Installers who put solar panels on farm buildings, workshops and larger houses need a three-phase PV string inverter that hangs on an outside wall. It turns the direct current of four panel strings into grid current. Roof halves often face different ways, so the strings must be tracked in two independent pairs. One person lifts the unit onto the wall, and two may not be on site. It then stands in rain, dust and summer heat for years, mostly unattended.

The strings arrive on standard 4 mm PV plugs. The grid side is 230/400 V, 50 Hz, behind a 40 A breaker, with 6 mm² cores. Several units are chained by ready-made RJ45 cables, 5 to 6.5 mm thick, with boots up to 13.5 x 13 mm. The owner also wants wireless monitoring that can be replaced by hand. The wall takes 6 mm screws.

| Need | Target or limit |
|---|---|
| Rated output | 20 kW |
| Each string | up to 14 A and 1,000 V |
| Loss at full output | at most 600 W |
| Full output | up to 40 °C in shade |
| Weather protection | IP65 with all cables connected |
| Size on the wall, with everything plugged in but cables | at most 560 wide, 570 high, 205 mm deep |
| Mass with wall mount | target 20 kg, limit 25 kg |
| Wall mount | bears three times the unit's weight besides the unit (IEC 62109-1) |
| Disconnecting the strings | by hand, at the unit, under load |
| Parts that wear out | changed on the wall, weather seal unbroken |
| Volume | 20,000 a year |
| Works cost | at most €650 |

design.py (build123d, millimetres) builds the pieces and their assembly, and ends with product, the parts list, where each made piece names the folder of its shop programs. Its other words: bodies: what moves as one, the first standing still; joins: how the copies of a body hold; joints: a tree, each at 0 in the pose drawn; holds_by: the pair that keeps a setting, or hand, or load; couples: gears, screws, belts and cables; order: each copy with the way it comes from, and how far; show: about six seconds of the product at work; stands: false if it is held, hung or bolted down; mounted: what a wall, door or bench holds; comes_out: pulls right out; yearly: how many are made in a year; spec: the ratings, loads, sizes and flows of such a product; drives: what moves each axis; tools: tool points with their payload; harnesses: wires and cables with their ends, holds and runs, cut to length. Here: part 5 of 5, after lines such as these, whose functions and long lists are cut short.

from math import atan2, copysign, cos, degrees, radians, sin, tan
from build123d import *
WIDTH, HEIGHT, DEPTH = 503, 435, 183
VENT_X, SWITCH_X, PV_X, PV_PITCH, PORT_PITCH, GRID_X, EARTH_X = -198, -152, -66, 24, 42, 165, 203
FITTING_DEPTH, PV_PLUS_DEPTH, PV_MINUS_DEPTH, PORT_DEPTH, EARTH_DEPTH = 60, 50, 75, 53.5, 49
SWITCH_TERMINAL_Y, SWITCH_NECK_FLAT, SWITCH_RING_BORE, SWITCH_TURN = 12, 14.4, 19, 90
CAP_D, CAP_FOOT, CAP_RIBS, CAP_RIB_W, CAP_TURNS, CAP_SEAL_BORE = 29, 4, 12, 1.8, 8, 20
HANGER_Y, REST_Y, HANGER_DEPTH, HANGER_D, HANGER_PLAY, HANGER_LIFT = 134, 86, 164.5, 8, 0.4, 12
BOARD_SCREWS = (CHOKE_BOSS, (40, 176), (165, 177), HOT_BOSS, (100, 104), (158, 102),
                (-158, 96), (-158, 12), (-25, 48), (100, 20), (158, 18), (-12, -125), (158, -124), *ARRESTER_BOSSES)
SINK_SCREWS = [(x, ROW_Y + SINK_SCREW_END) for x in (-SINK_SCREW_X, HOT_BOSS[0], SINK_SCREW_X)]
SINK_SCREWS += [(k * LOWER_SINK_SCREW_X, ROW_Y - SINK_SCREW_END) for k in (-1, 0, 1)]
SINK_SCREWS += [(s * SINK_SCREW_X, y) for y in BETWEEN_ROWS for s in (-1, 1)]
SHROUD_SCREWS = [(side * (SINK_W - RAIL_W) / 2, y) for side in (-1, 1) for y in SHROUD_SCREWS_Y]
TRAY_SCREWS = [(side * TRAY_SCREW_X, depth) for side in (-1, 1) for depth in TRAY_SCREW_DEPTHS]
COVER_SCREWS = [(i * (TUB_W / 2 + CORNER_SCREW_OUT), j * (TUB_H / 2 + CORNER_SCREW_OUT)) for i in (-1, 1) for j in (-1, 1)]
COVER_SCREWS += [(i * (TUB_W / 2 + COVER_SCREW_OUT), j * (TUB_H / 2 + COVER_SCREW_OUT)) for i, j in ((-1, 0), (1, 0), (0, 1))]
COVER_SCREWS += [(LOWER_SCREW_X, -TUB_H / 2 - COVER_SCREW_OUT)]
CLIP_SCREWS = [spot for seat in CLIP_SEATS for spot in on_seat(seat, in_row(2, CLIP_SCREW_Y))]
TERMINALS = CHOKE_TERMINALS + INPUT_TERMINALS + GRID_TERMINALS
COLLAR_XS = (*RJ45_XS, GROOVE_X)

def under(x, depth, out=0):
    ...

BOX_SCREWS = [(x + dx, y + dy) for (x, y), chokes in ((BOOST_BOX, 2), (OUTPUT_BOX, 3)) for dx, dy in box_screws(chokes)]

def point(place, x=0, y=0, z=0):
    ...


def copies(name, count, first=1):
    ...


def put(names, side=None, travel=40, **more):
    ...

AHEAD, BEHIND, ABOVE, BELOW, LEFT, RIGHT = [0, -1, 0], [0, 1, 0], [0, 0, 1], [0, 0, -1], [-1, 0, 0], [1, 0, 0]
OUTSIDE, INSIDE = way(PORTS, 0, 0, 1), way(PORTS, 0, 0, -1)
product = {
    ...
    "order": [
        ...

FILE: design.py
        put("@switch", INSIDE, 30), put("Switch nut-1", OUTSIDE), put("Switch knob-1", OUTSIDE), put("Knob screw-1", OUTSIDE),
        put("@Boost chokes", BEHIND, 100), put("@Output chokes", BEHIND, 100), put(copies("Box screw", len(BOX_SCREWS)), AHEAD, 100),
        put("@sink", BEHIND, 100), put(copies("Sink screw", len(SINK_SCREWS)), AHEAD, 100),
        put("Insulating sheet-1", AHEAD, 100),
        put("@ports", INSIDE, 25), put(copies("Port nut", len(COLLAR_XS)), OUTSIDE),
        # The stage goes in and comes out as one. Its clips are screwed down through the board's key holes.
        put("@power stage", AHEAD, 100), put(copies("Clip screw", len(CLIP_SCREWS)), AHEAD, 100),
        put(copies("Board screw", len(BOARD_SCREWS)), AHEAD, 100),
        put(copies("Control spacer", 4) + copies("Lamp spacer", 2), AHEAD, 100),
        put(["Toothed washer-1", "Toothed washer-3"], AHEAD, 100),
        put([*copies("Terminal screw", len(TERMINALS)), *copies("Earth screw", 2)], AHEAD, 100),
        put("Control board-1", AHEAD, 50), put(copies("Control board screw", 4), AHEAD, 50),
        put("Lamp board-1", AHEAD), put(copies("Lamp board screw", 2), AHEAD),
        put("@shroud", BEHIND, 100), put(copies("Shroud screw", len(SHROUD_SCREWS)), BEHIND),
        put("@fans", BELOW, 130), put(copies("Tray screw", len(TRAY_SCREWS)), BELOW, 100),
        put("@cover", AHEAD, 50), *[put(copies(name, len(COVER_SCREWS)), BEHIND, 180) for name in ("Cover washer", "Cover screw")],
        put("@cap 1", OUTSIDE), put("@cap 2", OUTSIDE),
        put("Wall bracket-1", path=[[0, 0, -HANGER_LIFT], [0, 22, -22], [0, 40, 0]]),
        put("Locking screw-1", LEFT, 160),
        put("@stick", OUTSIDE),
    ],
    "show": [
        {"move": {"stick nut": CAP_TURNS * 360}, "seconds": 1}, {"move": {"stick nut": 0}, "seconds": 1},
        {"move": {"dc switch": SWITCH_TURN}, "seconds": 0.7}, {"light": True, "seconds": 0.6},
        {"move": {"left fan": 2160, "right fan": 2160}, "seconds": 3, "steady": True},
    ],
    "stands": False,
    "mounted": ["Wall bracket-1"],  # on three of the installer's 6 mm screws with washers
    "spec": {
        "size": [WIDTH, DEPTH, None],
        "grams": 20900,
        "volts": 400, "amps": 29, "hz": 50, "watts": 20000, "ka": 6, "watts_lost": 500, "cooling": "forced air", "ip": "IP65",
        "loads": [{"on": "Heat sink-1", "newtons": 620, "way": BELOW}],  # IEC 62109-1: a wall mount bears three times the weight besides
        "mates": [["PV plus socket-1", "PV male"], ["PV minus socket-1", "PV female"], ["Pressure vent-1", "gland M12"],
                  ["Tub-1", "gland hole M12", point(under(VENT_X, FITTING_DEPTH)), OUTSIDE],
                  ["USB socket-1", "USB-A"], ["RJ45 jack-1", "RJ45"]],
        "swap": {"pull": ABOVE, "grip": "Cover-1", "release": "a screw at the top of the bracket's left ear", "live": False, "tools": True},
    },
}
